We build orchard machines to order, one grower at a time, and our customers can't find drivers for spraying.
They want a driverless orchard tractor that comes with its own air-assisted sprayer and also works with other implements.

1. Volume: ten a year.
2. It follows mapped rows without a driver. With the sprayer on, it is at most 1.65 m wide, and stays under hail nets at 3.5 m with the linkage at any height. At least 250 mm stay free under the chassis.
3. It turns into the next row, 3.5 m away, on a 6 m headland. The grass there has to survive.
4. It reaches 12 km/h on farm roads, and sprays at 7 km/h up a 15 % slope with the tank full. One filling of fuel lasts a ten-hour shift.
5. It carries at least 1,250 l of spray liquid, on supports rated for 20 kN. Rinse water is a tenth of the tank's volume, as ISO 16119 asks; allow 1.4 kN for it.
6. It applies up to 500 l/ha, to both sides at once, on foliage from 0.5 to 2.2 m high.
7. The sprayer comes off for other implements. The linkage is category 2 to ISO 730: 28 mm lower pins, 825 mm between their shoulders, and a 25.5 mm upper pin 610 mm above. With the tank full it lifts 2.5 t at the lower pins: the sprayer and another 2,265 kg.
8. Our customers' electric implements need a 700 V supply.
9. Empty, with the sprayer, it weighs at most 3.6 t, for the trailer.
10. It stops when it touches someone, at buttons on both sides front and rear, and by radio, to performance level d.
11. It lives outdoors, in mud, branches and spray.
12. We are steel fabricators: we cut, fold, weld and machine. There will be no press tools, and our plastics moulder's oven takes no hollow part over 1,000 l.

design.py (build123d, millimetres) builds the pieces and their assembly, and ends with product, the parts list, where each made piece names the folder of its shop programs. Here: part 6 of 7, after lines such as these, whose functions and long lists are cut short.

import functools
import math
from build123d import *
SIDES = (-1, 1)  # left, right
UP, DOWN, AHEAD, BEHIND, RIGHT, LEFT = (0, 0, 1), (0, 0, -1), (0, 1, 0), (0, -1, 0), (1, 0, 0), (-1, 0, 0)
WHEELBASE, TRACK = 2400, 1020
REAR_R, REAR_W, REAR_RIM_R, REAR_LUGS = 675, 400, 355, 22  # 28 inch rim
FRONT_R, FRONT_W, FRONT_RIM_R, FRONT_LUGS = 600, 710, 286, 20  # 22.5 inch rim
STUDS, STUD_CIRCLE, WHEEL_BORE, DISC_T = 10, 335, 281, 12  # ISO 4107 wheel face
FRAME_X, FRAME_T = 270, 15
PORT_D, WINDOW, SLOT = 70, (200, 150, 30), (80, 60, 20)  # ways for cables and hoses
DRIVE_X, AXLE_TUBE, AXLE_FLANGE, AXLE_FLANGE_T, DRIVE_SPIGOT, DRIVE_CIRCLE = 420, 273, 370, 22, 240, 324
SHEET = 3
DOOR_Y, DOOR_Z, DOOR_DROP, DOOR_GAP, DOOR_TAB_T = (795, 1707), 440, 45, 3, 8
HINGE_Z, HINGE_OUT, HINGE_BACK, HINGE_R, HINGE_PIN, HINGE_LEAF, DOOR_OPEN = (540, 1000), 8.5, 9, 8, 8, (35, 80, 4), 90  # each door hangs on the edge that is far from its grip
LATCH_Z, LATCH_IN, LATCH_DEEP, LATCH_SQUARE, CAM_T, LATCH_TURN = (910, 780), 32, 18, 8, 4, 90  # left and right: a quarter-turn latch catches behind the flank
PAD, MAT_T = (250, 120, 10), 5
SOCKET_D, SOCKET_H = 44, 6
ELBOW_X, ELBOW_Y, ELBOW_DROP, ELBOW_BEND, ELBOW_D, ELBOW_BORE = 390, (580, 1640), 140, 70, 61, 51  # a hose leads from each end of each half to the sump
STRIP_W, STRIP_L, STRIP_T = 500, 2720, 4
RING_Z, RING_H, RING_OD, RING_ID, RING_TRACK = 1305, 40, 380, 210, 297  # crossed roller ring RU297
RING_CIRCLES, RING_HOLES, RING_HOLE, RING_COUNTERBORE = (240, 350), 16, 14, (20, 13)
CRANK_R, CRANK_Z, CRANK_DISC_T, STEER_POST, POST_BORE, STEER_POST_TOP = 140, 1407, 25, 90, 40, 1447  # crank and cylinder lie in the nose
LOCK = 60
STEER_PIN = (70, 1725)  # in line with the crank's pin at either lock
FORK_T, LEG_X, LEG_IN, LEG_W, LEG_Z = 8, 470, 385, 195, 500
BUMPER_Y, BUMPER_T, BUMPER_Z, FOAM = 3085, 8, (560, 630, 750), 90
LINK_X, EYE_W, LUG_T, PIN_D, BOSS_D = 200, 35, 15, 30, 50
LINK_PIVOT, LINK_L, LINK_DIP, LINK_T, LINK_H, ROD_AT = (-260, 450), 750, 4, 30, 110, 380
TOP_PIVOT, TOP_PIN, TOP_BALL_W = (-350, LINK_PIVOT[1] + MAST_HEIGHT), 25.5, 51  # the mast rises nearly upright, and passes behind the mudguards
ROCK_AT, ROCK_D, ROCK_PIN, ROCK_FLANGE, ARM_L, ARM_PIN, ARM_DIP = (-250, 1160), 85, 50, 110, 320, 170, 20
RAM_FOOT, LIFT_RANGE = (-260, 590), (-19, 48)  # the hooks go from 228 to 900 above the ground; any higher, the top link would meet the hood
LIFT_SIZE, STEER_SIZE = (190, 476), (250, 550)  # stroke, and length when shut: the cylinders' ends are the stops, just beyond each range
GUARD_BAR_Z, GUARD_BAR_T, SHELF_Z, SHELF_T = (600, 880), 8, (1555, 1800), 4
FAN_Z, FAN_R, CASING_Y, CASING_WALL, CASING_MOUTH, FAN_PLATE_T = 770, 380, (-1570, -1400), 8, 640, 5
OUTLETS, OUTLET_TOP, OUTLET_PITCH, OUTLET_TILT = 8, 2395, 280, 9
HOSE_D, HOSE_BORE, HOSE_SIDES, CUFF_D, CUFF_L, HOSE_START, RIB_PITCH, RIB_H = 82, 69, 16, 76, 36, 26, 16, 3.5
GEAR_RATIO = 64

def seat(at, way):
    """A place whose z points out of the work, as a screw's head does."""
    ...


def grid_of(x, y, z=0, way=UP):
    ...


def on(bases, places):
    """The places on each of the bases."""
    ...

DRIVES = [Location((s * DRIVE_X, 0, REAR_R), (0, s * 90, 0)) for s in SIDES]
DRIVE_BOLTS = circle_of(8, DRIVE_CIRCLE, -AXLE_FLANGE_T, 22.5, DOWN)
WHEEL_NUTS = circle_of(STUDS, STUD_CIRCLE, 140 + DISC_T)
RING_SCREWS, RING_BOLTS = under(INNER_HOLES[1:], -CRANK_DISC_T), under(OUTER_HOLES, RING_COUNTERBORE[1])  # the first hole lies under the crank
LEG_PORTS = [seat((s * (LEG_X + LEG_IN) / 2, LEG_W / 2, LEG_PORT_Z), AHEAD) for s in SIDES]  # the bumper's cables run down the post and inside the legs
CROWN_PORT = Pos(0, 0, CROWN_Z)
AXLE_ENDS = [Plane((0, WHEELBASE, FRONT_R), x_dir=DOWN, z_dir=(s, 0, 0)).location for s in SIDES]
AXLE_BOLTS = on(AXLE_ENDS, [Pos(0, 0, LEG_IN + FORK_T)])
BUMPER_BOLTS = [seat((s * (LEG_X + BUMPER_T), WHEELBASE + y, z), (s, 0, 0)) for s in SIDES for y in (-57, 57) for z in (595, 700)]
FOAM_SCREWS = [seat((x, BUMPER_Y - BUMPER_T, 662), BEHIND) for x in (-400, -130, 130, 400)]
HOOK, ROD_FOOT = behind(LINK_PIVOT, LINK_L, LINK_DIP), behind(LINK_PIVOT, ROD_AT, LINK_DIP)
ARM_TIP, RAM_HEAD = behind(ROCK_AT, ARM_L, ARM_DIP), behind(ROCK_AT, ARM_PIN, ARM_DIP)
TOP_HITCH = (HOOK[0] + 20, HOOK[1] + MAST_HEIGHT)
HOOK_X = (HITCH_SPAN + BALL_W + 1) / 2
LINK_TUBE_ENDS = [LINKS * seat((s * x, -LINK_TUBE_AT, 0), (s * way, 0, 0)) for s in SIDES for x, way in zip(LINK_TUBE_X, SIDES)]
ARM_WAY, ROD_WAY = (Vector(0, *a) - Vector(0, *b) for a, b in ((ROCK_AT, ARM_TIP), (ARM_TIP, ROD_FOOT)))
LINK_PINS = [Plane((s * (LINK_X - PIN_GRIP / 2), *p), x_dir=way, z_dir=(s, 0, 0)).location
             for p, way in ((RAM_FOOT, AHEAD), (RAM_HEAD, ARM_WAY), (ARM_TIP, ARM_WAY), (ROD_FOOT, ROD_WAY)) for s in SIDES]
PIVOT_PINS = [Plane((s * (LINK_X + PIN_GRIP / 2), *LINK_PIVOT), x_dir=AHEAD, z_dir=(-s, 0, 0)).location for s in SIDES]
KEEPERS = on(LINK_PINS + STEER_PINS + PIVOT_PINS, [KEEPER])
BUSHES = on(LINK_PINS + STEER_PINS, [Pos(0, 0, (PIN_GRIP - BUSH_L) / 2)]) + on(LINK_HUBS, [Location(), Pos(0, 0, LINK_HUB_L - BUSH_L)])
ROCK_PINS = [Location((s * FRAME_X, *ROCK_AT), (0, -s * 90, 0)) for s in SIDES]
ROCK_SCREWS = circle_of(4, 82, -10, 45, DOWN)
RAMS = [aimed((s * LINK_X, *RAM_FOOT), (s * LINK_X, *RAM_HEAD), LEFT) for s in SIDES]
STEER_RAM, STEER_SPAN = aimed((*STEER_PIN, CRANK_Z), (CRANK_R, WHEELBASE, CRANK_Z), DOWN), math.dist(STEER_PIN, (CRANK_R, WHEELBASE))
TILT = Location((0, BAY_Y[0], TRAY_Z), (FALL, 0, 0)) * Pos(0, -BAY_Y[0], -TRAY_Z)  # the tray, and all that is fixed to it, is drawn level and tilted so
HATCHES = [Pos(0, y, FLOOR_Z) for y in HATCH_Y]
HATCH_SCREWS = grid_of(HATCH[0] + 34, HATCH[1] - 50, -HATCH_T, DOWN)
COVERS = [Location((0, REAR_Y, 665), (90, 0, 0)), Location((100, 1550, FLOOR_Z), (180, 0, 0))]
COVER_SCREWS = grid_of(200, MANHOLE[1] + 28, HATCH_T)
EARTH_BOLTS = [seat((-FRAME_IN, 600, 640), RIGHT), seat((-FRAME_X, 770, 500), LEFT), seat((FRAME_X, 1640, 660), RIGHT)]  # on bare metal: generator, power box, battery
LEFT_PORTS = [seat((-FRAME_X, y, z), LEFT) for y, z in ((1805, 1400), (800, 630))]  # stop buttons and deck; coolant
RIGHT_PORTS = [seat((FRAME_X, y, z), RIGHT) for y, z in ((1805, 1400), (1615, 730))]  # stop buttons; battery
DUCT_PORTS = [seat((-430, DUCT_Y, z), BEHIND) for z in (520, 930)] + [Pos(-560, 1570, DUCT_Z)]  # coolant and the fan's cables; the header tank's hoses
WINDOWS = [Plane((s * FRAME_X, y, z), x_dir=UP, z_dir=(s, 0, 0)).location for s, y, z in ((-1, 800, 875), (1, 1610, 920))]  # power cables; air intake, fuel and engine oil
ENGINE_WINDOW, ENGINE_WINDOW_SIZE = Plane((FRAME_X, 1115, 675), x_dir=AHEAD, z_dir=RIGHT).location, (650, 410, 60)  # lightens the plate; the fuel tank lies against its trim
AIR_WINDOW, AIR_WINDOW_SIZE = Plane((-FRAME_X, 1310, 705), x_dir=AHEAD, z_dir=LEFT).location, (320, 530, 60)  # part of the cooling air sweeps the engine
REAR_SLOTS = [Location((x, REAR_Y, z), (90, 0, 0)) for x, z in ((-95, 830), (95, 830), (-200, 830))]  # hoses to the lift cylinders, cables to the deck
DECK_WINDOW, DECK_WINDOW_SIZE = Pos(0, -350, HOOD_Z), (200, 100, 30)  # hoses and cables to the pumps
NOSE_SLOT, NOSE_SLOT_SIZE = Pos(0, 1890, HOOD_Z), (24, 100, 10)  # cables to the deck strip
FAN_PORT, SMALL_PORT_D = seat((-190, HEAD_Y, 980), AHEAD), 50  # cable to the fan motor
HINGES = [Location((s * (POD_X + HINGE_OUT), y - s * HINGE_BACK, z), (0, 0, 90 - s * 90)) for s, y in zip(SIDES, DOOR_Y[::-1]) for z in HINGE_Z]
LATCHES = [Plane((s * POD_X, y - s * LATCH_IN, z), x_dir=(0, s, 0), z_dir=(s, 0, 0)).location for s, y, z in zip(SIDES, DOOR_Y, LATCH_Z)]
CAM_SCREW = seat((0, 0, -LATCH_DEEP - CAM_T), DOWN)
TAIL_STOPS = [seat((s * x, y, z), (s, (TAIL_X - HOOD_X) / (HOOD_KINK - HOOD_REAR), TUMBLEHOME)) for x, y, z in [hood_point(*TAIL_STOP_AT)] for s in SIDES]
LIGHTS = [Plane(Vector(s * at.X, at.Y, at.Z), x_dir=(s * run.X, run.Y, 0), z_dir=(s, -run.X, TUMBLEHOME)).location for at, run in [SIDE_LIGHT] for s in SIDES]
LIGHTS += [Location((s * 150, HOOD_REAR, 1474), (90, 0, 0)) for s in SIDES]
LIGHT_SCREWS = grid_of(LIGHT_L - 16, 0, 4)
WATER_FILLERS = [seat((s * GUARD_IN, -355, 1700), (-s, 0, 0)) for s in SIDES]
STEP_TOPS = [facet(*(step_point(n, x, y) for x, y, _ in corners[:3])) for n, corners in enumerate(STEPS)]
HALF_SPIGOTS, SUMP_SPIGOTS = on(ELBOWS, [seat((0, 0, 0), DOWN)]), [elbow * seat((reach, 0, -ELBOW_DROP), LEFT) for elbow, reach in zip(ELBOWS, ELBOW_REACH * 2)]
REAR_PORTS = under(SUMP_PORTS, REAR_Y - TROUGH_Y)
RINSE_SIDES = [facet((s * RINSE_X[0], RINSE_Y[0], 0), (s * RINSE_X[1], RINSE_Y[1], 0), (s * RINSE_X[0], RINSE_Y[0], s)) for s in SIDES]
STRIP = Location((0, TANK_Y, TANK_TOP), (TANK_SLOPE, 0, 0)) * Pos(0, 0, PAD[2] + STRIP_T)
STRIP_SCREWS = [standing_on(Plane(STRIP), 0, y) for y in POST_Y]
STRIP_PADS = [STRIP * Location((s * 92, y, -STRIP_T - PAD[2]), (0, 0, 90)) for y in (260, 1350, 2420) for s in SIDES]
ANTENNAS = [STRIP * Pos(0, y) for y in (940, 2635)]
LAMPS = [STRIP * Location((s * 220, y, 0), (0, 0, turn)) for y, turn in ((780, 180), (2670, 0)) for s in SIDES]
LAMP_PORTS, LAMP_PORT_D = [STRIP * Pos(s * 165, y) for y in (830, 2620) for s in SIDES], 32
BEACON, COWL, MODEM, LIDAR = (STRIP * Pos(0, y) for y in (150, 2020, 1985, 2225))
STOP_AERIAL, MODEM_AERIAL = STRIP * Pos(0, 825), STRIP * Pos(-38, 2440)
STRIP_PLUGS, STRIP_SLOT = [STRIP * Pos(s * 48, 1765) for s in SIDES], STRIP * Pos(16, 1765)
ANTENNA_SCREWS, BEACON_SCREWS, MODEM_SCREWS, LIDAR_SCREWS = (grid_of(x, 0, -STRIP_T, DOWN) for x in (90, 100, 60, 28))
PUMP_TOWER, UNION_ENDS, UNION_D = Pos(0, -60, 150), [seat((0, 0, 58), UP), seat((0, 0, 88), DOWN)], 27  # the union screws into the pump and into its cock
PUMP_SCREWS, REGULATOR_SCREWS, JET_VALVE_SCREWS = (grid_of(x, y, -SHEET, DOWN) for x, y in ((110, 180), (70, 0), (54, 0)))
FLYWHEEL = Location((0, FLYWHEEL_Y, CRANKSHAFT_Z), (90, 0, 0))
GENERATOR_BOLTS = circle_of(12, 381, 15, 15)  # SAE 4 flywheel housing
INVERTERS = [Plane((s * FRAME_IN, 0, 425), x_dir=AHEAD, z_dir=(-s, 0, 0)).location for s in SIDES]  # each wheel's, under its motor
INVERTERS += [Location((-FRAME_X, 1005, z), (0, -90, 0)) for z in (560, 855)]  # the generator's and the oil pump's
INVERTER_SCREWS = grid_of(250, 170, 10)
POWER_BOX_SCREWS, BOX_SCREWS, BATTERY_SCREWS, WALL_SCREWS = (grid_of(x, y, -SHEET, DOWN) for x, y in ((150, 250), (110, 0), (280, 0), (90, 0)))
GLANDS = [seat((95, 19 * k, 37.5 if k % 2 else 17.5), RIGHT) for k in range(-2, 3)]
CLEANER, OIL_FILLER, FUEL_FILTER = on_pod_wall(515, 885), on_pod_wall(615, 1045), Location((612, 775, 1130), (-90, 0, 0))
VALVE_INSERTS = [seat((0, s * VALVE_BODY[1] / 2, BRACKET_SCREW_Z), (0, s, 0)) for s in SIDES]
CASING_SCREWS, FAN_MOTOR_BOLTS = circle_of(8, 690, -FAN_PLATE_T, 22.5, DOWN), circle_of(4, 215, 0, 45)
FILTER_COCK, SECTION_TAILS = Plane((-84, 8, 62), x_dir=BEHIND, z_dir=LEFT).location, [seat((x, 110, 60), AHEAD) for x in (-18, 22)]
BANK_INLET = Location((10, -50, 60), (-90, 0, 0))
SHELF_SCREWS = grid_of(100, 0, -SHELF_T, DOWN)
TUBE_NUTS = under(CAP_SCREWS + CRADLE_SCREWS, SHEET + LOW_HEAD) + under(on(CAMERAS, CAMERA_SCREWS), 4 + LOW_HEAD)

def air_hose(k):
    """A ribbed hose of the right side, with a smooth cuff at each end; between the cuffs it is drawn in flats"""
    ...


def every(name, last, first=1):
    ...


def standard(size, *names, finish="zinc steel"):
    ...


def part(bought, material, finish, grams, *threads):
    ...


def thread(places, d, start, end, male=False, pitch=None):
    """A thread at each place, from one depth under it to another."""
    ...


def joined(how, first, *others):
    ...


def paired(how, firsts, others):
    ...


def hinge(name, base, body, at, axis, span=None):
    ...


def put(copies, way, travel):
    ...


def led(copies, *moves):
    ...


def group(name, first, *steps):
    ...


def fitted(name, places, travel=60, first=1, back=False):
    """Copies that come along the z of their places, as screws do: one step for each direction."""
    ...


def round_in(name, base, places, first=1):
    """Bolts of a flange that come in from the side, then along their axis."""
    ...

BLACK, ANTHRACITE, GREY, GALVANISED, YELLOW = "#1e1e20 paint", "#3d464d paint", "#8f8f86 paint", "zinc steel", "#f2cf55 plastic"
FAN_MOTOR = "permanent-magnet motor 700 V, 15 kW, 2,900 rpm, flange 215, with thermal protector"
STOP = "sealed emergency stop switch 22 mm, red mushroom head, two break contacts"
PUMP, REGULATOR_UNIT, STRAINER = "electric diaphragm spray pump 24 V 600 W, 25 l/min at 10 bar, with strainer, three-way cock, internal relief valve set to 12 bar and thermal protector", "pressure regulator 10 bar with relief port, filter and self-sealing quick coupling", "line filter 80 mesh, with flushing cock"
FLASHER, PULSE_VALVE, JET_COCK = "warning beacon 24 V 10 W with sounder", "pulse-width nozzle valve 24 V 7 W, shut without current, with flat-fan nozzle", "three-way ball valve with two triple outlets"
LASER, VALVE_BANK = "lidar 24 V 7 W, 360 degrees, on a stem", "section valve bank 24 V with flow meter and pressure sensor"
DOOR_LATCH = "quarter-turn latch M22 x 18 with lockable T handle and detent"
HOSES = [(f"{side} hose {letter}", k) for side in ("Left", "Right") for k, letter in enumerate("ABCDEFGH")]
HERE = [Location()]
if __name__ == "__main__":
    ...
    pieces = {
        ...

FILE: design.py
        **{name: {**part(f"rubber grommet for a {d} mm hole, {panel} mm panel", "rubber EPDM", "black rubber", grams), "flexible": True}
           for name, d, panel, grams in (("Frame grommet", PORT_D, FRAME_T, 14), ("Duct grommet", PORT_D, SHEET, 8), ("Fan grommet", SMALL_PORT_D, FAN_PLATE_T, 6),
                                         ("Lamp grommet", LAMP_PORT_D, STRIP_T, 4), ("Fork grommet", LAMP_PORT_D, FORK_T, 5))},
        **{name: {**part(f"edge trim for a {panel} mm panel, cut for an opening {size[0]} x {size[1]}", "rubber EPDM", "black rubber", grams), "flexible": True}
           for name, size, panel, grams in (("Window trim", WINDOW, FRAME_T, 42), ("Engine window trim", ENGINE_WINDOW_SIZE, FRAME_T, 130), ("Slot trim", SLOT, FRAME_T, 16),
                                            ("Air window trim", AIR_WINDOW_SIZE, FRAME_T, 105), ("Deck trim", DECK_WINDOW_SIZE, SHEET, 17), ("Nose trim", NOSE_SLOT_SIZE, SHEET, 7))},
        "Cable gland": part("cable gland M16 x 1.5 with long thread and sealing ring, cable 4.5 to 10 mm, nylon, IP68", "PA6", "light grey plastic", 7, thread(HERE, 16, 0, 11, True, 1.5)),
        "Gland nut": part("locknut M16 x 1.5 for a cable gland, nylon", "PA6", "light grey plastic", 1.3, thread(HERE, 16, 0, -5, pitch=1.5)),

        "Hinge knuckle": part("frame half of a weld-on butt hinge 80 x 70, with a stop at 90 degrees", "steel", GREY, 140),
        "Hinge leaf": part("door half of a weld-on butt hinge 80 x 70", "steel", GREY, 118),
        "Hinge pin": part("knurled hinge pin 8 x 80 with head", "stainless steel 304", "stainless steel", 34),
        "Latch housing": part(DOOR_LATCH, "zinc alloy", BLACK, 45, thread(HERE, 22, 0.5, LATCH_DEEP - 0.1, True, 1.5)),
        "Latch handle": part(DOOR_LATCH, "zinc alloy", BLACK, 85, thread([CAM_SCREW], 6, 0.5, 14)),
        "Latch nut": part("flat nut M22 x 1.5 for a quarter-turn latch", "steel", "zinc steel", 10, thread(HERE, 22, SHEET, SHEET + 5, pitch=1.5)),
        "Latch cam": part("cranked cam 40 for a quarter-turn latch, square 8", "steel", "zinc steel", 35),
        "Stop button": part(STOP, "PA6", "black plastic", 45, thread(HERE, 22, 0.5, 13, True, 1.5)),
        "Stop head": part(STOP, "PA6", "red plastic", 15),
        "Stop nut": part("fixing nut M22 x 1.5 for a push button", "PA6", "black plastic", 3, thread(HERE, 22, SHEET, SHEET + 6, pitch=1.5)),
        "Light strip": part("LED status light bar 24 V 5 W", "PC", "#5ff0b0 plastic", 60),
        "Antenna": part("RTK satellite antenna, 152 mm", "ASA", "white plastic", 500, thread(ANTENNA_SCREWS, 6, STRIP_T, 16)),
        "Stop aerial": part("low-profile antenna 869 MHz for the radio stop", "ASA", "black plastic", 220, thread(BEACON_SCREWS, 6, STRIP_T, 16)),
        "Work lamp": part("LED work lamp 24 V 20 W with bracket", "aluminium", "#2a2c33 paint", 520, thread(HERE, 8, 0, -14)),
        "Beacon": part(FLASHER, "PC", "#77797d plastic", 450, thread(BEACON_SCREWS, 6, STRIP_T, 16)),
        "Beacon lens": part(FLASHER, "PC", "#e8505b plastic", 50),
        "Lidar": part(LASER, "aluminium", "white paint", 260, thread(LIDAR_SCREWS, 5, STRIP_T, 14)),
        "Lidar window": part(LASER, "PC", "#2a2c33 plastic", 25),
        "Modem aerial": part("stub antenna for LTE, stud M8", "ASA", "black plastic", 20, thread(HERE, 8, 0, 12, True)),
        "Modem": part("LTE and radio modem 24 V 6 W", "aluminium", "aluminium", 480, thread(MODEM_SCREWS, 5, STRIP_T, 14)),
        "Safety edge": part("foam safety bumper with two contact strips, 900 long", "foam", "black foam", 2100, thread(FOAM_SCREWS, 8, BUMPER_T, BUMPER_T + 16)),
        "Sonar": part("ultrasonic sensor M18, 24 V", "PBT", "black plastic", 70, thread(HERE, 18, 0, BUMPER_T, True, 1)),
        "Radar": part("radar sensor 77 GHz, 24 V 4 W", "PBT", "black plastic", 200, thread(grid_of(80, 0), 6, 0, -12)),

        "Tank lid": part("spin-weld tank neck 80 with vented screw lid", "HDPE", "black plastic", 190),
        "Level sensor": part("radar level sensor M32 x 1.5 with seal, 24 V", "PBT", "#c5c8cc plastic", 420, thread(HERE, 32, 0, 30, True, 1.5)),
        "Tank spigot": part("spin-weld hose spigot 51 with bead", "HDPE", "black plastic", 50),
        "Tank boss": part("spin-weld boss 32 with a blind brass insert M10", "HDPE", "black plastic", 65, thread([Pos(0, 0, PAD[2])], 10, 0, 24)),
        "Tank elbow": {**part("hose elbow 90 degrees, 51 bore, reinforced, for crop sprays", "rubber NBR", "black rubber", 240), "tube": ELBOW_D},
        "Long elbow": {**part("hose elbow 90 degrees with one long leg, 51 bore, reinforced, for crop sprays", "rubber NBR", "black rubber", 540), "tube": ELBOW_D},
        "Elbow clamp": part("worm-drive hose clamp 50 to 70, DIN 3017", "stainless steel 304", "stainless steel", 24),
        "Vent elbow": part("spin-weld hose elbow 13", "HDPE", "black plastic", 9),
        "Rinse outlet": part("spin-weld hose elbow 24", "HDPE", "black plastic", 30),
        **{name: part(what, material, finish, grams, thread(HERE, 32, 0, 30, True, 1.5)) for name, what, material, finish, grams in (
            ("Agitator", "venturi agitator M32 x 1.5 with seal, jet 2 mm, 8 l/min at 10 bar", "PP", "black plastic", 70),
            ("Rinse nozzle", "rotating tank rinse nozzle on a lance, M32 x 1.5 with seal", "PP", "black plastic", 110),
            ("Ball cock", "ball cock M32 x 1.5 with seal", "PP", "black plastic", 100),
            ("Depth gauge", "hydrostatic level transmitter M32 x 1.5 with seal, 0 to 0.16 bar, 24 V", "stainless steel 316", "stainless steel", 300))},
        "Tank socket": part("spin-weld socket M32 x 1.5", "HDPE", "black plastic", 26, thread(HERE, 32, -SOCKET_H, 30 - SOCKET_H, pitch=1.5)),
        "Hose tail": part("hose tail M32 x 1.5 with seal", "PP", "black plastic", 30, thread(HERE, 32, 0, 30, True, 1.5)),
        "Breather": part("spin-weld breather 32, whose float shuts on liquid", "HDPE", "black plastic", 45),
        "Spray pump": part(PUMP, "aluminium", "#2a2c33 paint", 10500, thread(PUMP_SCREWS, 8, SHEET, 18), thread(on(PUMP_TOWER, UNION_ENDS[:1]), UNION_D, 0, 14, pitch=2)),
        "Pump union": part(PUMP, "stainless steel 304", "stainless steel", 280, thread(UNION_ENDS, UNION_D, 0, 12, True, 2)),
        "Pump valve": part(PUMP, "PP", "black plastic", 220, thread(UNION_ENDS[1:], UNION_D, 0, 14, pitch=2)),
        "Pump cock": part(PUMP, "PP", "red plastic", 30),
        "Regulator": part(REGULATOR_UNIT, "PA6-GF30", "black plastic", 2400, thread(REGULATOR_SCREWS, 8, SHEET, 18)),
        "Regulator knob": part(REGULATOR_UNIT, "PP", "red plastic", 30),
        "Jet valve": part(JET_COCK, "PP", "black plastic", 320, thread(JET_VALVE_SCREWS, 8, SHEET, 18)),
        "Jet valve knob": part(JET_COCK, "PP", "red plastic", 30),
        "Fan motor": part(FAN_MOTOR, "aluminium", "aluminium", 10000, thread(FAN_MOTOR_BOLTS, 12, FAN_PLATE_T, FAN_PLATE_T + 16)),
        "Fan stator": part(FAN_MOTOR, "steel and copper", "copper", 17000),
        "Fan rotor": part(FAN_MOTOR, "steel", "ground steel", 13500, thread([Pos(0, 0, 94)], 12, 0, 32)),
        "Impeller": part("radial impeller 600, backward blades, bore 32 with keyway, balanced", "aluminium", "aluminium", 5200),
        **{name: {**part(f"ribbed air hose 70 bore, cut and cuffed, {name.lower()}", "TPE", "#1b1c20 plastic", round(air_hose(k).volume * 0.7e-3)), "tube": HOSE_D} for name, k in HOSES},
        "Casing seal": part("self-adhesive foam tape 12 x 2", "foam", "black foam", 8),
        "Hose clamp": part("worm-drive hose clamp 70 to 90, DIN 3017", "stainless steel 304", "stainless steel", 28),
        "Hose tie": part("cable tie 6 x 500", "PA6", "#8b8e94 plastic", 4),
        "Nozzle valve": part(PULSE_VALVE, "PA6-GF30", "black plastic", 260, thread(VALVE_INSERTS, 6, 0, 14)),
        "Nozzle": part(PULSE_VALVE, "acetal (POM)", "#e8c020 plastic", 8),
        "Nozzle tip": part(PULSE_VALVE, "acetal (POM)", "#d9609f plastic", 2),
        "Valve plug": part("sealed four-pole plug for a nozzle valve", "PA6", "#b9a3c9 plastic", 6),
        "Spray box": part("sprayer control box 24 V with display and positioning module", "ABS", "#c9cbcd plastic", 2600, thread(SHELF_SCREWS, 6, SHELF_T, SHELF_T + 14)),
        "Section valves": part(VALVE_BANK, "PA6-GF30", "black plastic", 2300, thread(SHELF_SCREWS, 6, SHELF_T + SHEET, SHELF_T + 17),
                               thread([BANK_INLET * seat((0, 0, 0), DOWN)], UNION_D, 0, 14, pitch=2), thread(SECTION_TAILS, 16, 0, 14, pitch=1.5)),
        "Valve fittings": part(VALVE_BANK, "stainless steel 304", "stainless steel", 1100, thread(HERE, UNION_D, -12, 0, True, 2)),
        "Section tail": part(VALVE_BANK, "brass", "brass", 100, thread(HERE, 16, 0, 12, True, 1.5)),
        "Line filter": part(STRAINER, "PP", "black plastic", 700, thread(SHELF_SCREWS, 6, SHELF_T, SHELF_T + 14)),
        "Filter cock": part(STRAINER, "PP", "red plastic", 30),
        "Camera": part("sealed foliage camera 24 V 3 W", "aluminium", "black paint", 160),
        "Marker lamp": part("LED marker lamp 24 V 1 W, stud M8", "PC", "#e03a3a plastic", 35, thread(HERE, 8, 0, 14, True)),

        # Steel screws are of class 8.8, those of wheels, drives and slewing ring of 10.9. Where no lock nut holds them, they go in with thread locker.
        **standard("ISO7380 M4x14", "Light screw"),
        **standard("ISO7380 M5x12", "Sensor screw"),
        **standard("ISO7380 M6x10", "Box screw", "Guard screw"),
        **standard("ISO7380 M6x12", "Antenna screw", "Clip screw", "Valve screw"),
        **standard("ISO7380 M6x16", "Radar screw", "Shelf screw"),
        **standard("ISO7380 M6x20", "Cap screw", "Camera screw"),
        **standard("ISO7380 M6x25", "Mudguard screw", "Casing screw"),
        **standard("ISO7380 M6x30", "Shield screw"),
        **standard("ISO7380 M8x12", "Deck screw", "Tray screw", "Hatch screw"),
        **standard("ISO7380 M8x16", "Lamp screw", "Panel screw"),
        **standard("ISO7380 M8x20", "Edge screw"),
        **standard("ISO7380 M10x20", "Strip screw"),
        **standard("ISO4762 M4x10", "Angle screw"),
        **standard("ISO4762 M4x12", "Resolver screw"),
        **standard("ISO4762 M6x16", "Keeper screw", "Bracket screw", "Lift sensor screw", "Socket screw"),
        **standard("ISO4762 M8x20", "Inverter screw"),
        **standard("ISO4762 M8x25", "Fan inverter screw"),
        **standard("ISO4762 M8x85", "Brake screw"),
        **standard("ISO4762 M10x25", "Oil pump screw"),
        **standard("ISO4762 M10x35", "Motor screw"),
        **standard("ISO4762 M12x45", "Ring bolt"),
        **standard("ISO4762 M12x80", "Ring screw"),
        **standard("ISO4017 M6x10", "Cam screw"),
        **standard("ISO4017 M6x16", "Strap bolt"),
        **standard("ISO4017 M6x20", "Cradle bolt"),
        **standard("ISO4017 M6x35", "Tension bolt"),
        **standard("ISO4017 M8x12", "Earth bolt"),
        **standard("ISO4017 M8x16", "Pump bolt", "Tub bolt"),
        **standard("ISO4017 M8x20", "Floor bolt", "Filter bolt"),
        **standard("ISO4017 M8x30", "Valve block bolt"),
        **standard("ISO4017 M10x20", "Stay bolt"),
        **standard("ISO4017 M10x25", "Rock bolt", "Tank bolt"),
        **standard("ISO4017 M10x35", "Generator bolt"),
        **standard("ISO4017 M12x20", "Fan motor bolt"),
        **standard("ISO4017 M12x30", "Impeller bolt"),
        **standard("ISO4017 M12x35", "Bumper bolt"),
        **standard("ISO4017 M16x45", "Drive bolt"),
        **standard("ISO4017 M20x45", "Axle bolt"),
        **standard("ISO10511 M4", "Light nut"),
        **standard("ISO7040 M6", "Strap nut", "Clip nut"),
        **standard("ISO7040 M8", "Marker nut", "Fan inverter nut"),
        **standard("ISO7040 M12", "Mount nut"),
        **standard("ISO4032 M6", "Shield nut"),
        **standard("ISO4032 M8", "Aerial nut"),
        **standard("ISO7089 M10", "Tank washer"),
        **standard("TAPPING 2.9x9.5", "Board screw"),
        **standard("TAPPING 4.2x13", "Grip screw"),
        **standard("TAPPING 4.2x16", "Lid screw"),
        **standard("TAPPING 4.8x13", "Stop box screw"),
        **standard("TAPPING 4.8x13", "Collar screw", finish="stainless steel"),  # in the spray
        **standard("TAPPING 4.8x16", "Cowl screw"),
    }

    COUNTS = {"Fore upright": 2, "Head post": 2, "Base rail": 2, "Top rail": 2, "Mast tie": 4, "Cross tube": 4, "Mast brace": 2, "Beam end": 2, "Hitch pin": 2, "Head rib": 2, "Guard bar": 4, "Collar": 16, "Panel post": 4,
              "Panel screw": 4, "Marker lamp": 2, "Marker nut": 2, "Cap tab": 2, "Cap screw": 2, "Fan cradle": 2, "Cradle bolt": 4, "Fan inverter screw": 4, "Fan inverter nut": 4, "Fan stay": 4, "Stay bolt": 4,
              "Guard screw": 8, "Fan port": 16, "Casing screw": 8, "Fan motor bolt": 4, "Outlet": 16, "Collar screw": 16, "Nozzle valve": 16, "Nozzle": 16, "Valve screw": 16, "Hose clamp": 32, "Hose tie": 3,
              "Shelf screw": 6, "Camera": 6, "Camera screw": 12, "Tube nut": len(TUBE_NUTS), "Spring clip": 2, "Rest gusset": 2,
              "Stand socket": 4, "Stand leg": 4, "Stand foot": 4, "Stand pin": 4, "Cable clip": 4, "Clip screw": 4, "Clip nut": 4,
              "Nozzle arm": 16, "Nozzle bracket": 16, "Nozzle tip": 16, "Valve plug": 16, "Section tail": 2}
    NUT_TUBES = ["Left upright-1", "Right upright-1"] + [tube for tube in (*every("Base rail", 2), *(f"{name}-{n}" for n in (1, 2) for name in ("Head post", "Fore upright", "Fore upright"))) for _ in range(2)]
    AIR_HOSES = [name + "-1" for name, _ in HOSES]
    bodies = {
        "frame": ["Floor-1"],
        "fork": ["Fork band-1", "Fork arch-1", "Fork web-1", "Ported web-1", "Crown ring-1", "Front axle-1", "Slewing inner ring-1", "Crank disc-1", "Steering post-1", "Angle magnet-1", "Bumper-1", "Safety edge-1", "Radar-1", "Link pin-10", "Keeper screw-10",
                 *sum((every(name, 2) for name in ("Leg pad", "Axle seat", "Axle bolt", "Axle spacer", "Hub shim", "Seal sleeve", "Hub bearing cone", "Crank plate", "Radar screw")), []),
                 *every("Ring screw", len(RING_SCREWS)), *every("Fork grommet", 3), *every("Bumper bolt", 8), *every("Edge screw", 4), *every("Sonar", 4)],
        "front wheel": ["Front hub-1", "Hub flange-1", "Front rim-1", "Front tyre-1", *every("Hub bearing cup", 2), *every("Hub seal", 2), *every("Wheel bolt", STUDS)],
        "steering barrel": ["Steering barrel-1", "Pivot bush-9"],
        "steering piston": ["Steering piston-1", "Pivot bush-10"],
        "rockshaft": ["Rock tube-1", "Lift sensor-1", *every("Lift sensor screw", 2), *every("Rock bush", 2), *every("Rock shim", 2), *every("Lift arm", 4), *every("Link pin", 6, 3), *every("Keeper screw", 6, 3)],
        "top link": ["Top link-1"],
        "mast": [*(name + "-1" for name in ("Left upright", "Right upright", "Head bar", "Hose rest", "Hitch beam", "Shelf", "Rear panel", "Mast cap", "Fan wall", "Inlet plate", "Fan guard",
                                            "Fan casing", "Casing seal", "Fan motor", "Fan stator", "Fan inverter", "Fan grommet", "Spray box", "Section valves", "Valve fittings", "Bank guard", "Line filter", "Filter cock")),
                 *sum((every(name, count) for name, count in COUNTS.items()), []), *AIR_HOSES, "Top pin-2", "Top clip-2", *every("Wall nut", 16, 9)],
        "fan": ["Fan rotor-1", "Impeller-1", "Impeller washer-1", "Impeller bolt-1"],
    }
    ELBOW_HOSES = [f"{name}-{n}" for n in (1, 2) for name in ("Tank elbow", "Long elbow")]
    joins = [
        *joined("weld", "Floor-1", "Left frame plate-1", "Right frame plate-1", "Rear plate-1", "Front wall-1", *every("Mount pad", 4)),
        *joined("weld", "Rear plate-1", *every("Link lug", 2), *every("Ram lug", 2), *every("Pivot lug", 2), *every("Top lug", 2)),
        *joined("weld", "Bulkhead-1", *every("Steering lug", 2)),
        *joined("weld", "Nose floor-1", "Nose wall-1"),
        ["Right flank-1", "Filter bracket-1", "weld"], *joined("weld", "Cooler duct-1", "Left tub-1", "Left frame plate-1"),
        ["Radiator-1", "Cooler seal-1", "glue"], ["Right tub-1", "Fuel pad-1", "glue"], *paired("glue", every("Fuel strap", 2), every("Strap liner", 2)), ["Crank plate-2", "Angle magnet-1", "glue"],
        *joined("weld", "Deck-1", "Left hood side-1", "Right hood side-1", "Fascia-1", "Tank stop-1", "Rear post-1", "Middle post-1"),
        *joined("weld", "Nose top-1", "Left cheek-1", "Right cheek-1", "Front post-1"),
        ["Tank tray-1", "Sump mat-1", "glue"], *joined("glue", "Deck-1", *every("Tank pad", 6), "Tank pad-17"), *joined("glue", "Nose top-1", *every("Tank pad", 10, 7)), *joined("glue", "Deck strip-1", *every("Tank pad", 16, 11)),
        *joined("snap", "Left frame plate-1", *every("Frame grommet", 2), "Window trim-1", "Air window trim-1"), *joined("snap", "Right frame plate-1", *every("Frame grommet", 4, 3), "Window trim-2", "Engine window trim-1"),
        *joined("snap", "Rear plate-1", *every("Frame grommet", 4 + len(REAR_PORTS), 5), *every("Slot trim", 3)), *joined("snap", "Deck strip-1", *every("Lamp grommet", 4), *every("Strip plug", 2)),
        *paired("snap", ["Deck-1", "Nose top-1", "Fan wall-1"], ["Deck trim-1", "Nose trim-1", "Fan grommet-1"]), *joined("snap", "Cooler duct-1", *every("Duct grommet", len(DUCT_PORTS))),
        *paired("snap", ["Ported web-1", "Ported web-1", "Fork band-1"], every("Fork grommet", 3)),
        *paired("crimp", NUT_TUBES, every("Tube nut", len(TUBE_NUTS))), *paired("crimp", ["Left mudguard-1"] * 4 + ["Right mudguard-1"] * 4 + ["Fan casing-1"] * 8, every("Wall nut", 16)),
        *paired("press", ELBOW_HOSES * 2, every("Tank spigot", 8)), *paired("clamp", every("Elbow clamp", 8), ELBOW_HOSES * 2),
        *joined("weld", "Rinse tank-1", "Tank socket-15", "Rinse outlet-1", "Breather-2"),
        *joined("weld", "Sump-1", *every("Tank socket", 7), *every("Tank spigot", 4), "Vent elbow-1"),
        *joined("weld", "Left tank-1", *every("Tank socket", 9, 8), *every("Tank spigot", 6, 5), *every("Tank boss", 3), "Vent elbow-2", "Breather-1"),
        *joined("weld", "Right tank-1", *every("Tank socket", 12, 10), *every("Tank spigot", 8, 7), *every("Tank boss", 6, 4), "Tank lid-1"),
        *paired("weld", ["Left mudguard-1", "Right mudguard-1"] * 2, every("Tank socket", 14, 13) + every("Water filler", 2)),
        *joined("weld", "Fuel tank-1", "Fuel filler-1", "Fuel pickup-1"),
        *joined("weld", "Fork band-1", "Crown ring-1", "Fork web-1", "Ported web-1", *every("Leg pad", 2)), *joined("weld", "Fork arch-1", "Fork web-1", "Ported web-1", *every("Axle seat", 2)),
        *joined("weld", "Steering post-1", "Crank disc-1", *every("Crank plate", 2)),
        ["Front hub-1", "Hub flange-1", "weld"], *joined("press", "Front hub-1", *every("Hub bearing cup", 2), *every("Hub seal", 2)),
        *joined("weld", "Rock tube-1", *every("Lift arm", 4)), *joined("press", "Rock tube-1", *every("Rock bush", 2)),
        *paired("press", every("Hinge knuckle", 4), every("Hinge pin", 4)),
        *paired("weld", every("Hook arm", 2), every("Quick hook", 2)), *paired("press", sorted(every("Link tube", 2) * 2), every("Tube plug", 4)),
        *paired("snap", every("Spring clip", 2) + every("Top clip", 2), every("Hitch pin", 2) + every("Top pin", 2)), *paired("snap", every("Hook latch", 2), every("Hitch ball", 2)),
        *paired("press", [*every("Lift barrel", 2), *every("Lift piston", 2), *every("Lift rod", 2), *every("Link boss", 2), "Steering barrel-1", "Steering piston-1", *sorted(every("Link hub", 2) * 2)], every("Pivot bush", 14)),
        *paired("weld", ["Hitch beam-1"] * 2 + every("Base rail", 2), every("Stand socket", 4)), *paired("weld", every("Stand leg", 4), every("Stand foot", 4)), *paired("snap", every("Stand pin", 4), every("Stand socket", 4)),
        *joined("weld", "Hose rest-1", *every("Rest gusset", 2)), *paired("weld", ["Mast tie-1", "Mast tie-3"], every("Rest gusset", 2)),
        ["Regulator-1", "Regulator knob-1", "press"], ["Jet valve-1", "Jet valve knob-1", "press"], *paired("press", every("Pump valve", 2), every("Pump cock", 2)),
        *paired("weld", every("Nozzle arm", 16), every("Nozzle bracket", 16)), *paired("press", every("Nozzle valve", 16), every("Valve plug", 16)),
        *joined("press", "Front axle-1", *every("Hub bearing cone", 2)),  # a sliding fit, clamped endways by the axle's bolts
        *paired("press", every("Sun shaft", 2), every("Wheel rotor", 2)),  # home on the shaft's end, with the rotor's rear shoulder on the anvil; the key carries the torque
        *joined("weld", "Hitch beam-1", *every("Head post", 2), *every("Base rail", 2), *every("Beam end", 2), *every("Head rib", 2)),
        *joined("weld", "Head bar-1", *every("Head post", 2), *every("Top rail", 2), *every("Head rib", 2)),
        *joined("weld", "Fan wall-1", *every("Head post", 2)),
        *paired("weld", every("Beam end", 2), every("Hitch pin", 2)),
        *paired("weld", every("Cross tube", 2) * 2, every("Panel post", 4)),
        *joined("weld", "Mast cap-1", *every("Cap tab", 2)),
        *joined("weld", "Inlet plate-1", *every("Fan stay", 4)), *joined("weld", "Fan casing-1", *every("Fan port", 16)), ["Inlet plate-1", "Casing seal-1", "glue"],
        *paired("clamp", every("Hose clamp", 32), AIR_HOSES * 2),
        *paired("press", AIR_HOSES * 2, every("Outlet", 16) + every("Fan port", 16)),
        *paired("tie", every("Hose tie", 3) * 2, AIR_HOSES[:3] + AIR_HOSES[OUTLETS:][:3]),
    ]

    joints = [
        hinge("steering", "frame", "fork", (0, WHEELBASE, RING_Z + RING_H / 2), UP, (-LOCK, LOCK)),
        hinge("front wheel", "fork", "front wheel", (0, WHEELBASE, FRONT_R), LEFT),
        hinge("steering cylinder", "frame", "steering barrel", (*STEER_PIN, CRANK_Z), UP),
        {"name": "steering stroke", "type": "slide", "on": "steering barrel", "moves": "steering piston", "at": list((STEER_RAM * Pos(430, 0, 0)).position), "axis": list(Plane(STEER_RAM).x_dir),
         "range": [STEER_SIZE[1] - STEER_SPAN, sum(STEER_SIZE) - STEER_SPAN]},
        hinge("lift", "frame", "rockshaft", (0, *ROCK_AT), LEFT, LIFT_RANGE),
        hinge("top link", "frame", "top link", (0, *TOP_PIVOT), LEFT),
    ]
    loops = [{"between": ["steering piston", "fork"], "at": [CRANK_R, WHEELBASE, CRANK_Z], "axis": list(UP)},
             {"between": ["top link", "mast"], "at": [0, *TOP_HITCH], "axis": list(LEFT)},
             {"between": ["left link", "mast"], "at": [-HOOK_X, *HOOK], "axis": list(LEFT)}]
    couples, drives, stops = [], [], []
    for n, s, side, Side in ((1, -1, "left", "Left"), (2, 1, "right", "Right")):
        x, shut = s * LINK_X, LIFT_SIZE[1] - math.dist(RAM_FOOT, RAM_HEAD)
        bodies.update({
            f"{side} wheel": [f"Gear hub-{n}", f"Rear rim-{n}", f"Rear tyre-{n}", *every("Drive bearing cup", 2 * n, 2 * n - 1), *every("Wheel nut", STUDS * n, STUDS * (n - 1) + 1)],
            f"{side} rotor": [f"Wheel rotor-{n}", f"Sun shaft-{n}", f"Brake disc-{n}"],
            f"{side} barrel": [f"Lift barrel-{n}", f"Pivot bush-{n}"],
            f"{side} piston": [f"Lift piston-{n}", f"Pivot bush-{2 + n}"],
            f"{side} door": [f"{Side} door-1", f"Door grip-{n}", f"Latch housing-{n}", f"Latch nut-{n}", *every("Grip screw", 2 * n, 2 * n - 1), *every("Hinge leaf", 2 * n, 2 * n - 1)],
            f"{side} latch": [f"Latch handle-{n}", f"Latch cam-{n}", f"Cam screw-{n}"],
            f"{side} lift rod": [f"Lift rod-{n}", f"Pivot bush-{4 + n}", f"Link pin-{6 + n}", f"Keeper screw-{6 + n}"],
            f"{side} link": [*(f"{name}-{n}" for name in ("Lower link", "Link hub", "Link boss", "Link tube", "Link shim", "Hook arm", "Quick hook", "Hook latch", "Hitch ball")),
                             f"Pivot bush-{6 + n}", *every("Pivot bush", 10 + 2 * n, 9 + 2 * n), *every("Tube plug", 2 * n, 2 * n - 1)],
        })
        joins += [
            *joined("weld", f"{Side} frame plate-1", "Rear plate-1", "Front wall-1", "Nose floor-1", "Nose wall-1", "Bulkhead-1", *every("Tray bearer", 2), *every("Steering lug", 2),
                    f"Axle tube-{n}", f"Rock seat-{n}", f"{Side} tub-1", *every("Tank peg", 2 * n, 2 * n - 1), *every("Outrigger", 2 * n, 2 * n - 1),
                    *(f"Frame tab-{first + count * (n - 1) + k}" for first, count in ((1, 2), (5, 4), (13, 2)) for k in range(count))),
            [f"Axle tube-{n}", f"Axle flange-{n}", "weld"], *joined("weld", f"{Side} flank-1", f"{Side} tub-1", f"{Side} corner-1", *every("Door tab", 4 * n, 4 * n - 3), *every("Hinge knuckle", 2 * n, 2 * n - 1)),
            *joined("weld", f"{Side} door-1", *every("Hinge leaf", 2 * n, 2 * n - 1)),
            *joined("weld", f"Lower link-{n}", f"Link hub-{n}", f"Link boss-{n}", f"Link tube-{n}"), [f"Link tube-{n}", f"Hook arm-{n}", "weld"],
            *joined("weld", f"{Side} upright-1", f"Base rail-{n}", f"Top rail-{n}", f"Mast brace-{n}", "Hose rest-1", *every("Cross tube", 3), *every("Mast tie", 2 * n, 2 * n - 1), *every("Guard bar", 2 * n, 2 * n - 1),
                    *every("Collar", OUTLETS * n, OUTLETS * (n - 1) + 1), *every("Nozzle arm", OUTLETS * n, OUTLETS * (n - 1) + 1)),
            *joined("weld", f"Fore upright-{n}", f"Top rail-{n}", f"Mast brace-{n}", "Cross tube-4", "Shelf-1", *every("Mast tie", 2 * n, 2 * n - 1)),
        ]
        joints += [
            hinge(f"{side} wheel", "frame", f"{side} wheel", (s * TRACK / 2, 0, REAR_R), LEFT),
            hinge(f"{side} rotor", "frame", f"{side} rotor", (s * (DRIVE_X - 130), 0, REAR_R), LEFT),
            hinge(f"{side} cylinder", "frame", f"{side} barrel", (x, *RAM_FOOT), LEFT),
            {"name": f"{side} stroke", "type": "slide", "on": f"{side} barrel", "moves": f"{side} piston", "at": list((RAMS[n - 1] * Pos(340, 0, 0)).position), "axis": list(Plane(RAMS[n - 1]).x_dir), "range": [shut, shut + LIFT_SIZE[0]]},
            hinge(f"{side} lift rod", "rockshaft", f"{side} lift rod", (x, *ARM_TIP), LEFT),
            hinge(f"{side} link", "frame", f"{side} link", (x, *LINK_PIVOT), LEFT),
            {**hinge(f"{side} door", "frame", f"{side} door", HINGES[2 * n - 1].position, DOWN, (0, DOOR_OPEN)), "after": {f"{side} latch": LATCH_TURN}, "holds_by": [f"Latch cam-{n}", f"{Side} flank-1"]},
            {**hinge(f"{side} latch", f"{side} door", f"{side} latch", LATCHES[n - 1].position, (s, 0, 0), (0, LATCH_TURN)), "holds_by": [f"Latch housing-{n}", f"Latch handle-{n}"]},
        ]
        stops += [{"joint": f"{side} door", "at": 0, "between": [f"{Side} door-1", f"Door tab-{4 * n}"]}, {"joint": f"{side} door", "at": DOOR_OPEN, "between": [f"Hinge leaf-{2 * n}", f"Hinge knuckle-{2 * n}"]}]
        loops += [{"between": [f"{side} piston", "rockshaft"], "at": [x, *RAM_HEAD], "axis": list(LEFT)}, {"between": [f"{side} lift rod", f"{side} link"], "at": [x, *ROD_FOOT], "axis": list(LEFT)}]
        couples.append({"follows": f"{side} rotor", "drive": f"{side} wheel", "ratio": -GEAR_RATIO, "between": [f"Sun shaft-{n}", f"Gear hub-{n}"], "unit": True})
        drives.append({"joint": f"{side} wheel", "by": [f"Wheel stator-{n}", f"Wheel rotor-{n}"], "rated": 3650, "peak": 7000, "speed": 318, "brake": True})  # 60 and 115 N m x 64 x 0.95; 13.5 km/h
    joints += [hinge("hitch", "right link", "mast", (HOOK_X, *HOOK), LEFT), hinge("fan", "mast", "fan", (0, CASING_Y[1] + 130, FAN_Z), BEHIND)]
    drives += [  # a cylinder's "brake" is its load-holding valve
        {"joint": "steering", "by": ["Steering barrel-1", "Steering piston-1"], "rated": 3400, "peak": 3400, "speed": 25, "brake": True},  # at the least: 48.6 kN of pull on 70 mm of crank, at full lock
        {"joint": "lift", "by": ["Lift barrel-2", "Lift piston-2"], "rated": 17000, "peak": 17000, "speed": 20, "brake": True},  # at the least: two cylinders of 65.5 kN on 130 mm, fully raised
        {"joint": "fan", "by": ["Fan stator-1", "Fan rotor-1"], "rated": 50, "peak": 90, "speed": 17400},
    ]

    def wheel_drive(n):
        place, out, inward = DRIVES[n - 1], (SIDES[n - 1], 0, 0), (-SIDES[n - 1], 0, 0)
        return [group(f"drive {n}", [f"Gear spindle-{n}", f"Gear hub-{n}", *every("Drive bearing cone", 2 * n, 2 * n - 1), *every("Drive bearing cup", 2 * n, 2 * n - 1)],
                      group(f"motor {n}", [f"Wheel motor-{n}", f"Wheel stator-{n}", f"Wheel rotor-{n}"], put(f"Sun shaft-{n}", out, 60)),
                      put(f"@motor {n}", inward, 300), put(every("Motor screw", 4 * n, 4 * n - 3), inward, 60),
                      put([f"Brake-{n}", f"Brake disc-{n}"], inward, 120), put(every("Brake screw", 3 * n, 3 * n - 2), inward, 110),
                      put(f"Resolver-{n}", inward, 50), put(every("Resolver screw", 2 * n, 2 * n - 1), inward, 50)),
                put(f"@drive {n}", out, 400), *round_in("Drive bolt", place, DRIVE_BOLTS, 8 * n - 7)]

    def side_pod(n, Side):
        out, inward = (SIDES[n - 1], 0, 0), (-SIDES[n - 1], 0, 0)
        return [put([f"Frame tab-{first + count * (n - 1) + k}" for first, count in ((1, 2), (5, 4), (13, 2)) for k in range(count)] + every("Outrigger", 2 * n, 2 * n - 1), out, 60),
                put(every("Tank peg", 2 * n, 2 * n - 1), UP, 30), put(f"Rock seat-{n}", out, 60), put(f"Axle tube-{n}", out, 100), put(f"Axle flange-{n}", out, 60), put(f"{Side} tub-1", out, 450),
                *[put("Cooler duct-1", out, 450)] * (2 - n),
                group(f"flank {n}", f"{Side} flank-1", put(every("Door tab", 4 * n, 4 * n - 3), inward, 250), put(every("Hinge knuckle", 2 * n, 2 * n - 1), out, 30), put(f"{Side} corner-1", inward, 300), *[put("Filter bracket-1", inward, 300)] * (n - 1)),
                put(f"@flank {n}", out, 300)]

    def hung_door(n, Side):
        s, free_edge = SIDES[n - 1], (LATCHES[n - 1] * Pos(LATCH_IN - DOOR_GAP, 0, 0)).position
        out, inward = (s, 0, 0), (-s, 0, 0)
        return [group(f"door {n}", f"{Side} door-1", put(every("Hinge leaf", 2 * n, 2 * n - 1), out, 30), put(f"Door grip-{n}", inward, 30), put(every("Grip screw", 2 * n, 2 * n - 1), out, 30), put([f"Latch housing-{n}", f"Latch handle-{n}"], out, 40),
                      *(put(f"{name}-{n}", inward, 30) for name in ("Latch nut", "Latch cam", "Cam screw"))),
                {**led(f"@door {n}", (0, -s * 25, 0), (s * 80, 0, 0)), "turn": {"at": list(free_edge), "axis": list(UP), "angle": 12}},
                *(led(f"Hinge pin-{k}", (0, 0, 85), (s * 40, 0, 0)) for k in (2 * n - 1, 2 * n))]

    def stop_button(k, inward):
        return [put([f"Stop button-{k}", f"Stop head-{k}"], [-v for v in inward], 70), put(f"Stop nut-{k}", inward, 55)]

    def link_pins(first, last):
        return [*fitted("Link pin", LINK_PINS[first - 1:last], 85, first, back=True), *fitted("Keeper screw", KEEPERS[first - 1:last], 30, first)]

    def bushed(name, unit, *bushes):
        return group(name, unit, *(step for k in bushes for step in fitted("Pivot bush", [BUSHES[k - 1]], 45, k)))

    def lower_link(n):
        out, inward = (SIDES[n - 1], 0, 0), (-SIDES[n - 1], 0, 0)
        return [group(f"link {n}", f"Lower link-{n}", put([f"Link hub-{n}", f"Link boss-{n}"], inward, 60), put(f"Link tube-{n}", out, 60), put(f"Hook arm-{n}", out, 60), put([f"Quick hook-{n}", f"Hook latch-{n}"], out, 60),
                      *fitted("Tube plug", LINK_TUBE_ENDS[2 * n - 2:2 * n], 30, 2 * n - 1), put([f"Pivot bush-{6 + n}", f"Pivot bush-{9 + 2 * n}"], out, 45), put(f"Pivot bush-{10 + 2 * n}", inward, 45)),
                put(f"@link {n}", BEHIND, 600)]

    def through_door(copies, s, up, ahead=0):
        return led(copies, (0, 0, up), *[(0, ahead, 0)] * bool(ahead), (s * 500, 0, 0))

    ON_TRAY = Plane(TILT).z_dir
    order = [
        {"put": ["Floor-1"]}, put(every("Mount pad", 4), UP, 50), put("Left frame plate-1", LEFT, 60),
        *(put(name + "-1", RIGHT, 600) for name in ("Rear plate", "Front wall", "Nose floor", "Nose wall", "Bulkhead")), put(every("Tray bearer", 2) + every("Steering lug", 2), RIGHT, 600),
        put("Right frame plate-1", RIGHT, 60), put(every("Link lug", 2) + every("Ram lug", 2) + every("Pivot lug", 2) + every("Top lug", 2), BEHIND, 250), *side_pod(1, "Left"), *side_pod(2, "Right"),
        *fitted("Frame grommet", LEFT_PORTS + RIGHT_PORTS + REAR_PORTS, 25), *fitted("Window trim", WINDOWS, 25), *fitted("Slot trim", REAR_SLOTS, 25),
        put("Engine window trim-1", RIGHT, 25), put("Air window trim-1", LEFT, 25), *fitted("Duct grommet", DUCT_PORTS, 15), *fitted("Earth bolt", EARTH_BOLTS, 30),
        *wheel_drive(1), *wheel_drive(2), put(every("Brake lever", 2), BEHIND, 120),
        *(led(f"Inverter-{n}", (-s * 110, 0, 0), (0, 0, -260)) for n, s in enumerate(SIDES, 1)), *fitted("Inverter screw", on(INVERTERS[:2], INVERTER_SCREWS), 100),

        put(["Slewing outer ring-1", "Slewing inner ring-1"], DOWN, 100), put(every("Ring bolt", RING_HOLES), DOWN, 100),
        group("fork", "Fork arch-1", put("Fork web-1", BEHIND, 100), put("Ported web-1", AHEAD, 100),
              group("band", "Fork band-1", put("Leg pad-1", RIGHT, 40), put("Leg pad-2", LEFT, 40)), put("@band", UP, 850), put("Crown ring-1", UP, 50), put(every("Axle seat", 2), DOWN, 200),
              *fitted("Fork grommet", LEG_PORTS + [CROWN_PORT], 40)),
        put("@fork", DOWN, 1000),
        group("crank", "Crank disc-1", put("Steering post-1", UP, 50), put("Crank plate-1", UP, 100), put("Crank plate-2", UP, 60), put("Angle magnet-1", UP, 30)),
        put("@crank", UP, 200), put(every("Ring screw", len(RING_SCREWS)), UP, 220),
        bushed("steering cylinder", ["Steering barrel-1", "Steering piston-1"], 9, 10),
        led("@steering cylinder", (65, 0, 0), (0, 70, 0), (0, 0, 200)), put(every("Link pin", 10, 9), UP, 160), put(every("Keeper screw", 10, 9), UP, 160),
        group("angle sensor", "Angle bracket-1", put("Angle sensor-1", DOWN, 130), put(every("Angle screw", 2), UP, 30)), put("@angle sensor", UP, 200), put(every("Bracket screw", 2), UP, 200),
        group("front wheel", "Front hub-1", put("Hub flange-1", RIGHT, 160), put(["Hub bearing cup-1", "Hub bearing cone-1"], LEFT, 60), put(["Hub bearing cup-2", "Hub bearing cone-2"], RIGHT, 60), put("Front axle-1", RIGHT, 550),
              *(step for name in ("Hub seal", "Seal sleeve", "Axle spacer", "Hub shim") for step in fitted(name, AXLE_ENDS, 300)), put(["Front rim-1", "Front tyre-1"], RIGHT, 780), put(every("Wheel bolt", STUDS), RIGHT, 420)),
        put("@front wheel", DOWN, 1000), *fitted("Axle bolt", AXLE_BOLTS, 150),
        group("bumper", "Bumper-1", put("Safety edge-1", AHEAD, 50), put(every("Edge screw", 4), BEHIND, 40), put(every("Sonar", 4), AHEAD, 130), put("Radar-1", AHEAD, 110), put(every("Radar screw", 2), BEHIND, 40)),
        put("@bumper", AHEAD, 800), *fitted("Bumper bolt", BUMPER_BOLTS),

        led("Valve block-1", (0, 5, 0), (0, 0, 750)), put(every("Valve block bolt", 4), BEHIND, 250), put(every("Implement socket", 2), BEHIND, 250), put(every("Socket screw", 4), BEHIND, 250),
        put("Oil tank-1", UP, 1250), put("Oil pump-1", UP, 1200), put(every("Oil pump screw", 4), UP, 850),
        put("Exhaust filter-1", UP, 1250), put(every("Floor bolt", 8), DOWN, 40), put(every("Engine mount", 4), UP, 1250),
        group("generating set", "Engine-1", put("Generator-1", BEHIND, 60), *round_in("Generator bolt", FLYWHEEL, GENERATOR_BOLTS)), put("@generating set", UP, 1200),
        led(every("Mount nut", 2), (0, 0, 25), (0, 90, 0), (0, 0, 1150)), *(through_door(f"Mount nut-{2 + n}", s, 130) for n, s in enumerate(SIDES, 1)),
        *(led(f"Inverter-{k}", (-150, 0, 0), (0, 0, 60), (-350, 0, 0)) for k in (3, 4)), *fitted("Inverter screw", on(INVERTERS[2:], INVERTER_SCREWS), 140, 9),
        through_door("Power box-1", -1, 80, 70), *(led(name + "-1", (0, -20, 0), (-300, 0, 0)) for name in ("Navigation computer", "Safety controller")),
        group("stop box", "Stop box-1", put("Stop board-1", BEHIND, 60), put(every("Board screw", 4), BEHIND, 60), put(every("Cable gland", len(GLANDS)), RIGHT, 20), put(every("Gland nut", len(GLANDS)), LEFT, 10),
              put("Stop box gasket-1", BEHIND, 10), put("Stop box lid-1", BEHIND, 30), put(every("Lid screw", 4), BEHIND, 30)), led("@stop box", (0, -20, 0), (-300, 0, 0)),
        put(every("Box screw", 4) + every("Stop box screw", 2), AHEAD, 60), through_door("Header tank-1", -1, 5), put(every("Box screw", 6, 5), DOWN, 60),
        group("cooling pack", "Radiator-1", put("Cooler seal-1", LEFT, 20)), through_door("@cooling pack", -1, 45),
        put("Fuel pad-1", AHEAD, 100),
        group("fuel tank", "Fuel tank-1", put("Fuel filler-1", RIGHT, 30), put("Fuel pickup-1", UP, 600)), led("@fuel tank", (0, 78, 0), (28.5, 0, 0), (0, 0, 75), (500, 0, 0)),
        *(step for n in (1, 2) for step in (group(f"strap {n}", f"Fuel strap-{n}", put(f"Strap liner-{n}", (-1, 0, -1), 60)), through_door(f"@strap {n}", 1, 30))),
        put(every("Strap bolt", 2), RIGHT, 60), put(every("Tension bolt", 2), DOWN, 60), put(every("Strap nut", 2), UP, 25), through_door("Battery-1", 1, 80, -10),
        led("Air cleaner-1", (0, 0, 145), (0, -45, 0), (400, 0, 0)), led("Oil filler-1", (0, -70, 0), (300, 0, 0)), led("Fuel filter-1", (0, 40, 0), (250, 0, 0)),
        led(every("Filter bolt", 2), (0, -25, 0), (0, 0, 65), (0, 170, 0), (300, 0, 0)),
        put(every("Tub bolt", 10), DOWN, 150), *fitted("Tub bolt", on([CLEANER, OIL_FILLER], WALL_SCREWS), 40, 11),
        *stop_button(1, RIGHT), *stop_button(2, LEFT), put(every("Belly hatch", len(HATCHES)), DOWN, 40), *fitted("Service cover", COVERS, 40),
        *fitted("Hatch screw", on(HATCHES, HATCH_SCREWS) + on(COVERS, COVER_SCREWS), 40),

        group("tray", "Tank tray-1", put("Sump mat-1", ON_TRAY, 30), put(every("Shield screw", 4), ON_TRAY, 40), put(every("Shield spacer", 4), -ON_TRAY, 40), put("Heat shield-1", -ON_TRAY, 30), put(every("Shield nut", 4), -ON_TRAY, 30)),
        put("@tray", UP, 560), put(every("Tray screw", 4), ON_TRAY, 100),
        group("rinse tank", "Rinse tank-1", put("Tank socket-15", RINSE_SIDES[0].z_dir, 40), put("Rinse outlet-1", -ON_TRAY, 30), put("Breather-2", UP, 60)),
        led("@rinse tank", (0, 0, 45), (0, -220, 0), (0, 0, 560)), led("Hose tail-5", RINSE_SIDES[0].z_dir * 35, (0, 0, -55), (-200, 0, 0)),
        group("hood", "Deck-1", *(put(name + "-1", DOWN, 60) for name in ("Left hood side", "Right hood side", "Fascia")), put(["Tank stop-1", "Rear post-1", "Middle post-1"], UP, 60),
              put(["Deck trim-1", *every("Tank pad", 6)], UP, 60), put("Tank pad-17", DOWN, 200),
              *fitted("Light strip", LIGHTS), *fitted("Light screw", on(LIGHTS, LIGHT_SCREWS)), *fitted("Light nut", on(LIGHTS, LIGHT_SCREWS), 20, back=True),
              *stop_button(3, -Plane(TAIL_STOPS[0]).z_dir), *stop_button(4, -Plane(TAIL_STOPS[1]).z_dir),
              *(put([f"{name}-{n}" for name in ("Spray pump", "Pump union", "Pump valve", "Pump cock")], UP, 450) for n in (1, 2)), *(put([f"{name}-1", f"{name} knob-1"], UP, 450) for name in ("Regulator", "Jet valve")), put(every("Pump bolt", 12), DOWN, 300),
              *(step for n, Side in ((1, "Left"), (2, "Right")) for step in (group(f"mudguard {n}", f"{Side} mudguard-1", put(every("Wall nut", 4 * n, 4 * n - 3), DOWN, 30), put(f"Tank socket-{12 + n}", DOWN, 40),
                                                                                         *fitted("Water filler", [WATER_FILLERS[n - 1]], 30, n)), put(f"@mudguard {n}", UP, 450))),
              put([*every("Mudguard screw", 8), "Hose tail-4", "Ball cock-2"], DOWN, 300)),
        put("@hood", UP, 350),
        group("nose", "Nose top-1", put("Left cheek-1", LEFT, 200), put("Right cheek-1", RIGHT, 200), put("Front post-1", UP, 60), put(["Nose trim-1", *every("Tank pad", 10, 7)], UP, 60)),
        put("@nose", UP, 700), put(every("Deck screw", 12), UP, 500),
        group("sump", "Sump-1", put(every("Tank socket", 7), BEHIND, 40), put("Vent elbow-1", UP, 30), *fitted("Tank spigot", SUMP_SPIGOTS, 30),
              *(step for k, place in enumerate(SUMP_SPIGOTS, 1) for step in (put(f"Elbow clamp-{k}", Plane(place).z_dir, 40), put(ELBOW_HOSES[k - 1], Plane(place).z_dir, 50))), put(every("Elbow clamp", 8, 5), UP, 40)),
        put("@sump", UP, 950), put([*every("Hose tail", 3), "Ball cock-1", "Depth gauge-1", "Agitator-1", "Rinse nozzle-1"], BEHIND, 480),
        group("left tank", "Left tank-1", put(["Breather-1", "Vent elbow-2"], RIGHT, 60), put(every("Tank spigot", 6, 5) + every("Tank boss", 3), DOWN, 30), put(every("Tank socket", 9, 8), BEHIND, 40), put(["Agitator-2", "Rinse nozzle-2"], BEHIND, 450)),
        put("@left tank", UP, 950),
        group("right tank", "Right tank-1", put(["Tank lid-1", "Tank socket-12"], STEP_TOPS[1].z_dir, 60), put("Level sensor-1", STEP_TOPS[1].z_dir, 60),
              put(every("Tank spigot", 8, 7) + every("Tank boss", 6, 4), DOWN, 30), put(every("Tank socket", 11, 10), BEHIND, 40), put(["Agitator-3", "Rinse nozzle-3"], BEHIND, 450)),
        put("@right tank", UP, 950),
        *(step for name in ("Tank washer", "Tank bolt") for k, s in zip((1, 4), SIDES) for step in (led(f"{name}-{k}", (0, 0, -400), (s * 400, 0, 0)), put(every(name, k + 2, k + 1), DOWN, 1400))),
        group("deck strip", "Deck strip-1", *fitted("Tank pad", STRIP_PADS, 100, 11, back=True), *fitted("Lamp grommet", LAMP_PORTS, 15), *fitted("Strip plug", STRIP_PLUGS, 15), *fitted("Antenna", ANTENNAS),
              *fitted("Stop aerial", [STOP_AERIAL]), *fitted("Work lamp", LAMPS), *fitted("Modem", [MODEM]), *fitted("Modem aerial", [MODEM_AERIAL]), *fitted("Radio cowl", [COWL], 120),
              *(put(unit, Plane(STRIP).z_dir, 120) for unit in (["Beacon-1", "Beacon lens-1"], ["Lidar-1", "Lidar window-1"])),
              put(["Aerial nut-1", *every("Antenna screw", 8), *every("Lamp screw", 4), *every("Sensor screw", 4), *every("Cowl screw", 3)], -Plane(STRIP).z_dir, 100)),
        put("@deck strip", UP, 350), *fitted("Strip screw", STRIP_SCREWS),
        *hung_door(1, "Left"), *hung_door(2, "Right"),

        group("rockshaft", "Rock tube-1", *(put(f"Lift arm-{k}", way, 150) for k, way in ((2, LEFT), (1, LEFT), (3, RIGHT), (4, RIGHT))), *fitted("Rock bush", ROCK_PINS, back=True),
              put("Lift sensor-1", LEFT, 60), put(every("Lift sensor screw", 2), LEFT, 60)),
        put("@rockshaft", BEHIND, 600), put(every("Rock shim", 2), BEHIND, 150), *fitted("Rock pin", ROCK_PINS, 100, back=True), *fitted("Rock bolt", on(ROCK_PINS, ROCK_SCREWS), 30),
        *(step for n in (1, 2) for step in (bushed(f"lift cylinder {n}", [f"Lift barrel-{n}", f"Lift piston-{n}"], n, 2 + n), put(f"@lift cylinder {n}", -ARM_WAY.normalized(), 550))), *link_pins(1, 4),
        put("Top link-1", BEHIND, 400), put("Top pin-1", LEFT, 110), put("Top clip-1", BEHIND, 100),
        *lower_link(1), *lower_link(2), put(every("Link shim", 2), BEHIND, 100), *fitted("Pivot pin", PIVOT_PINS, 240, back=True), *fitted("Keeper screw", KEEPERS[10:], 30, 11),
        *(step for n in (1, 2) for step in (bushed(f"lift rod {n}", f"Lift rod-{n}", 4 + n), led(f"@lift rod {n}", (0, 12, 110), (0, -130, 0), (0, -300, 0)))), *link_pins(5, 8),
        *(put([f"Rear rim-{n}", f"Rear tyre-{n}"], (s, 0, 0), 500) for n, s in enumerate(SIDES, 1)), *fitted("Wheel nut", on(DRIVES, WHEEL_NUTS), 200),
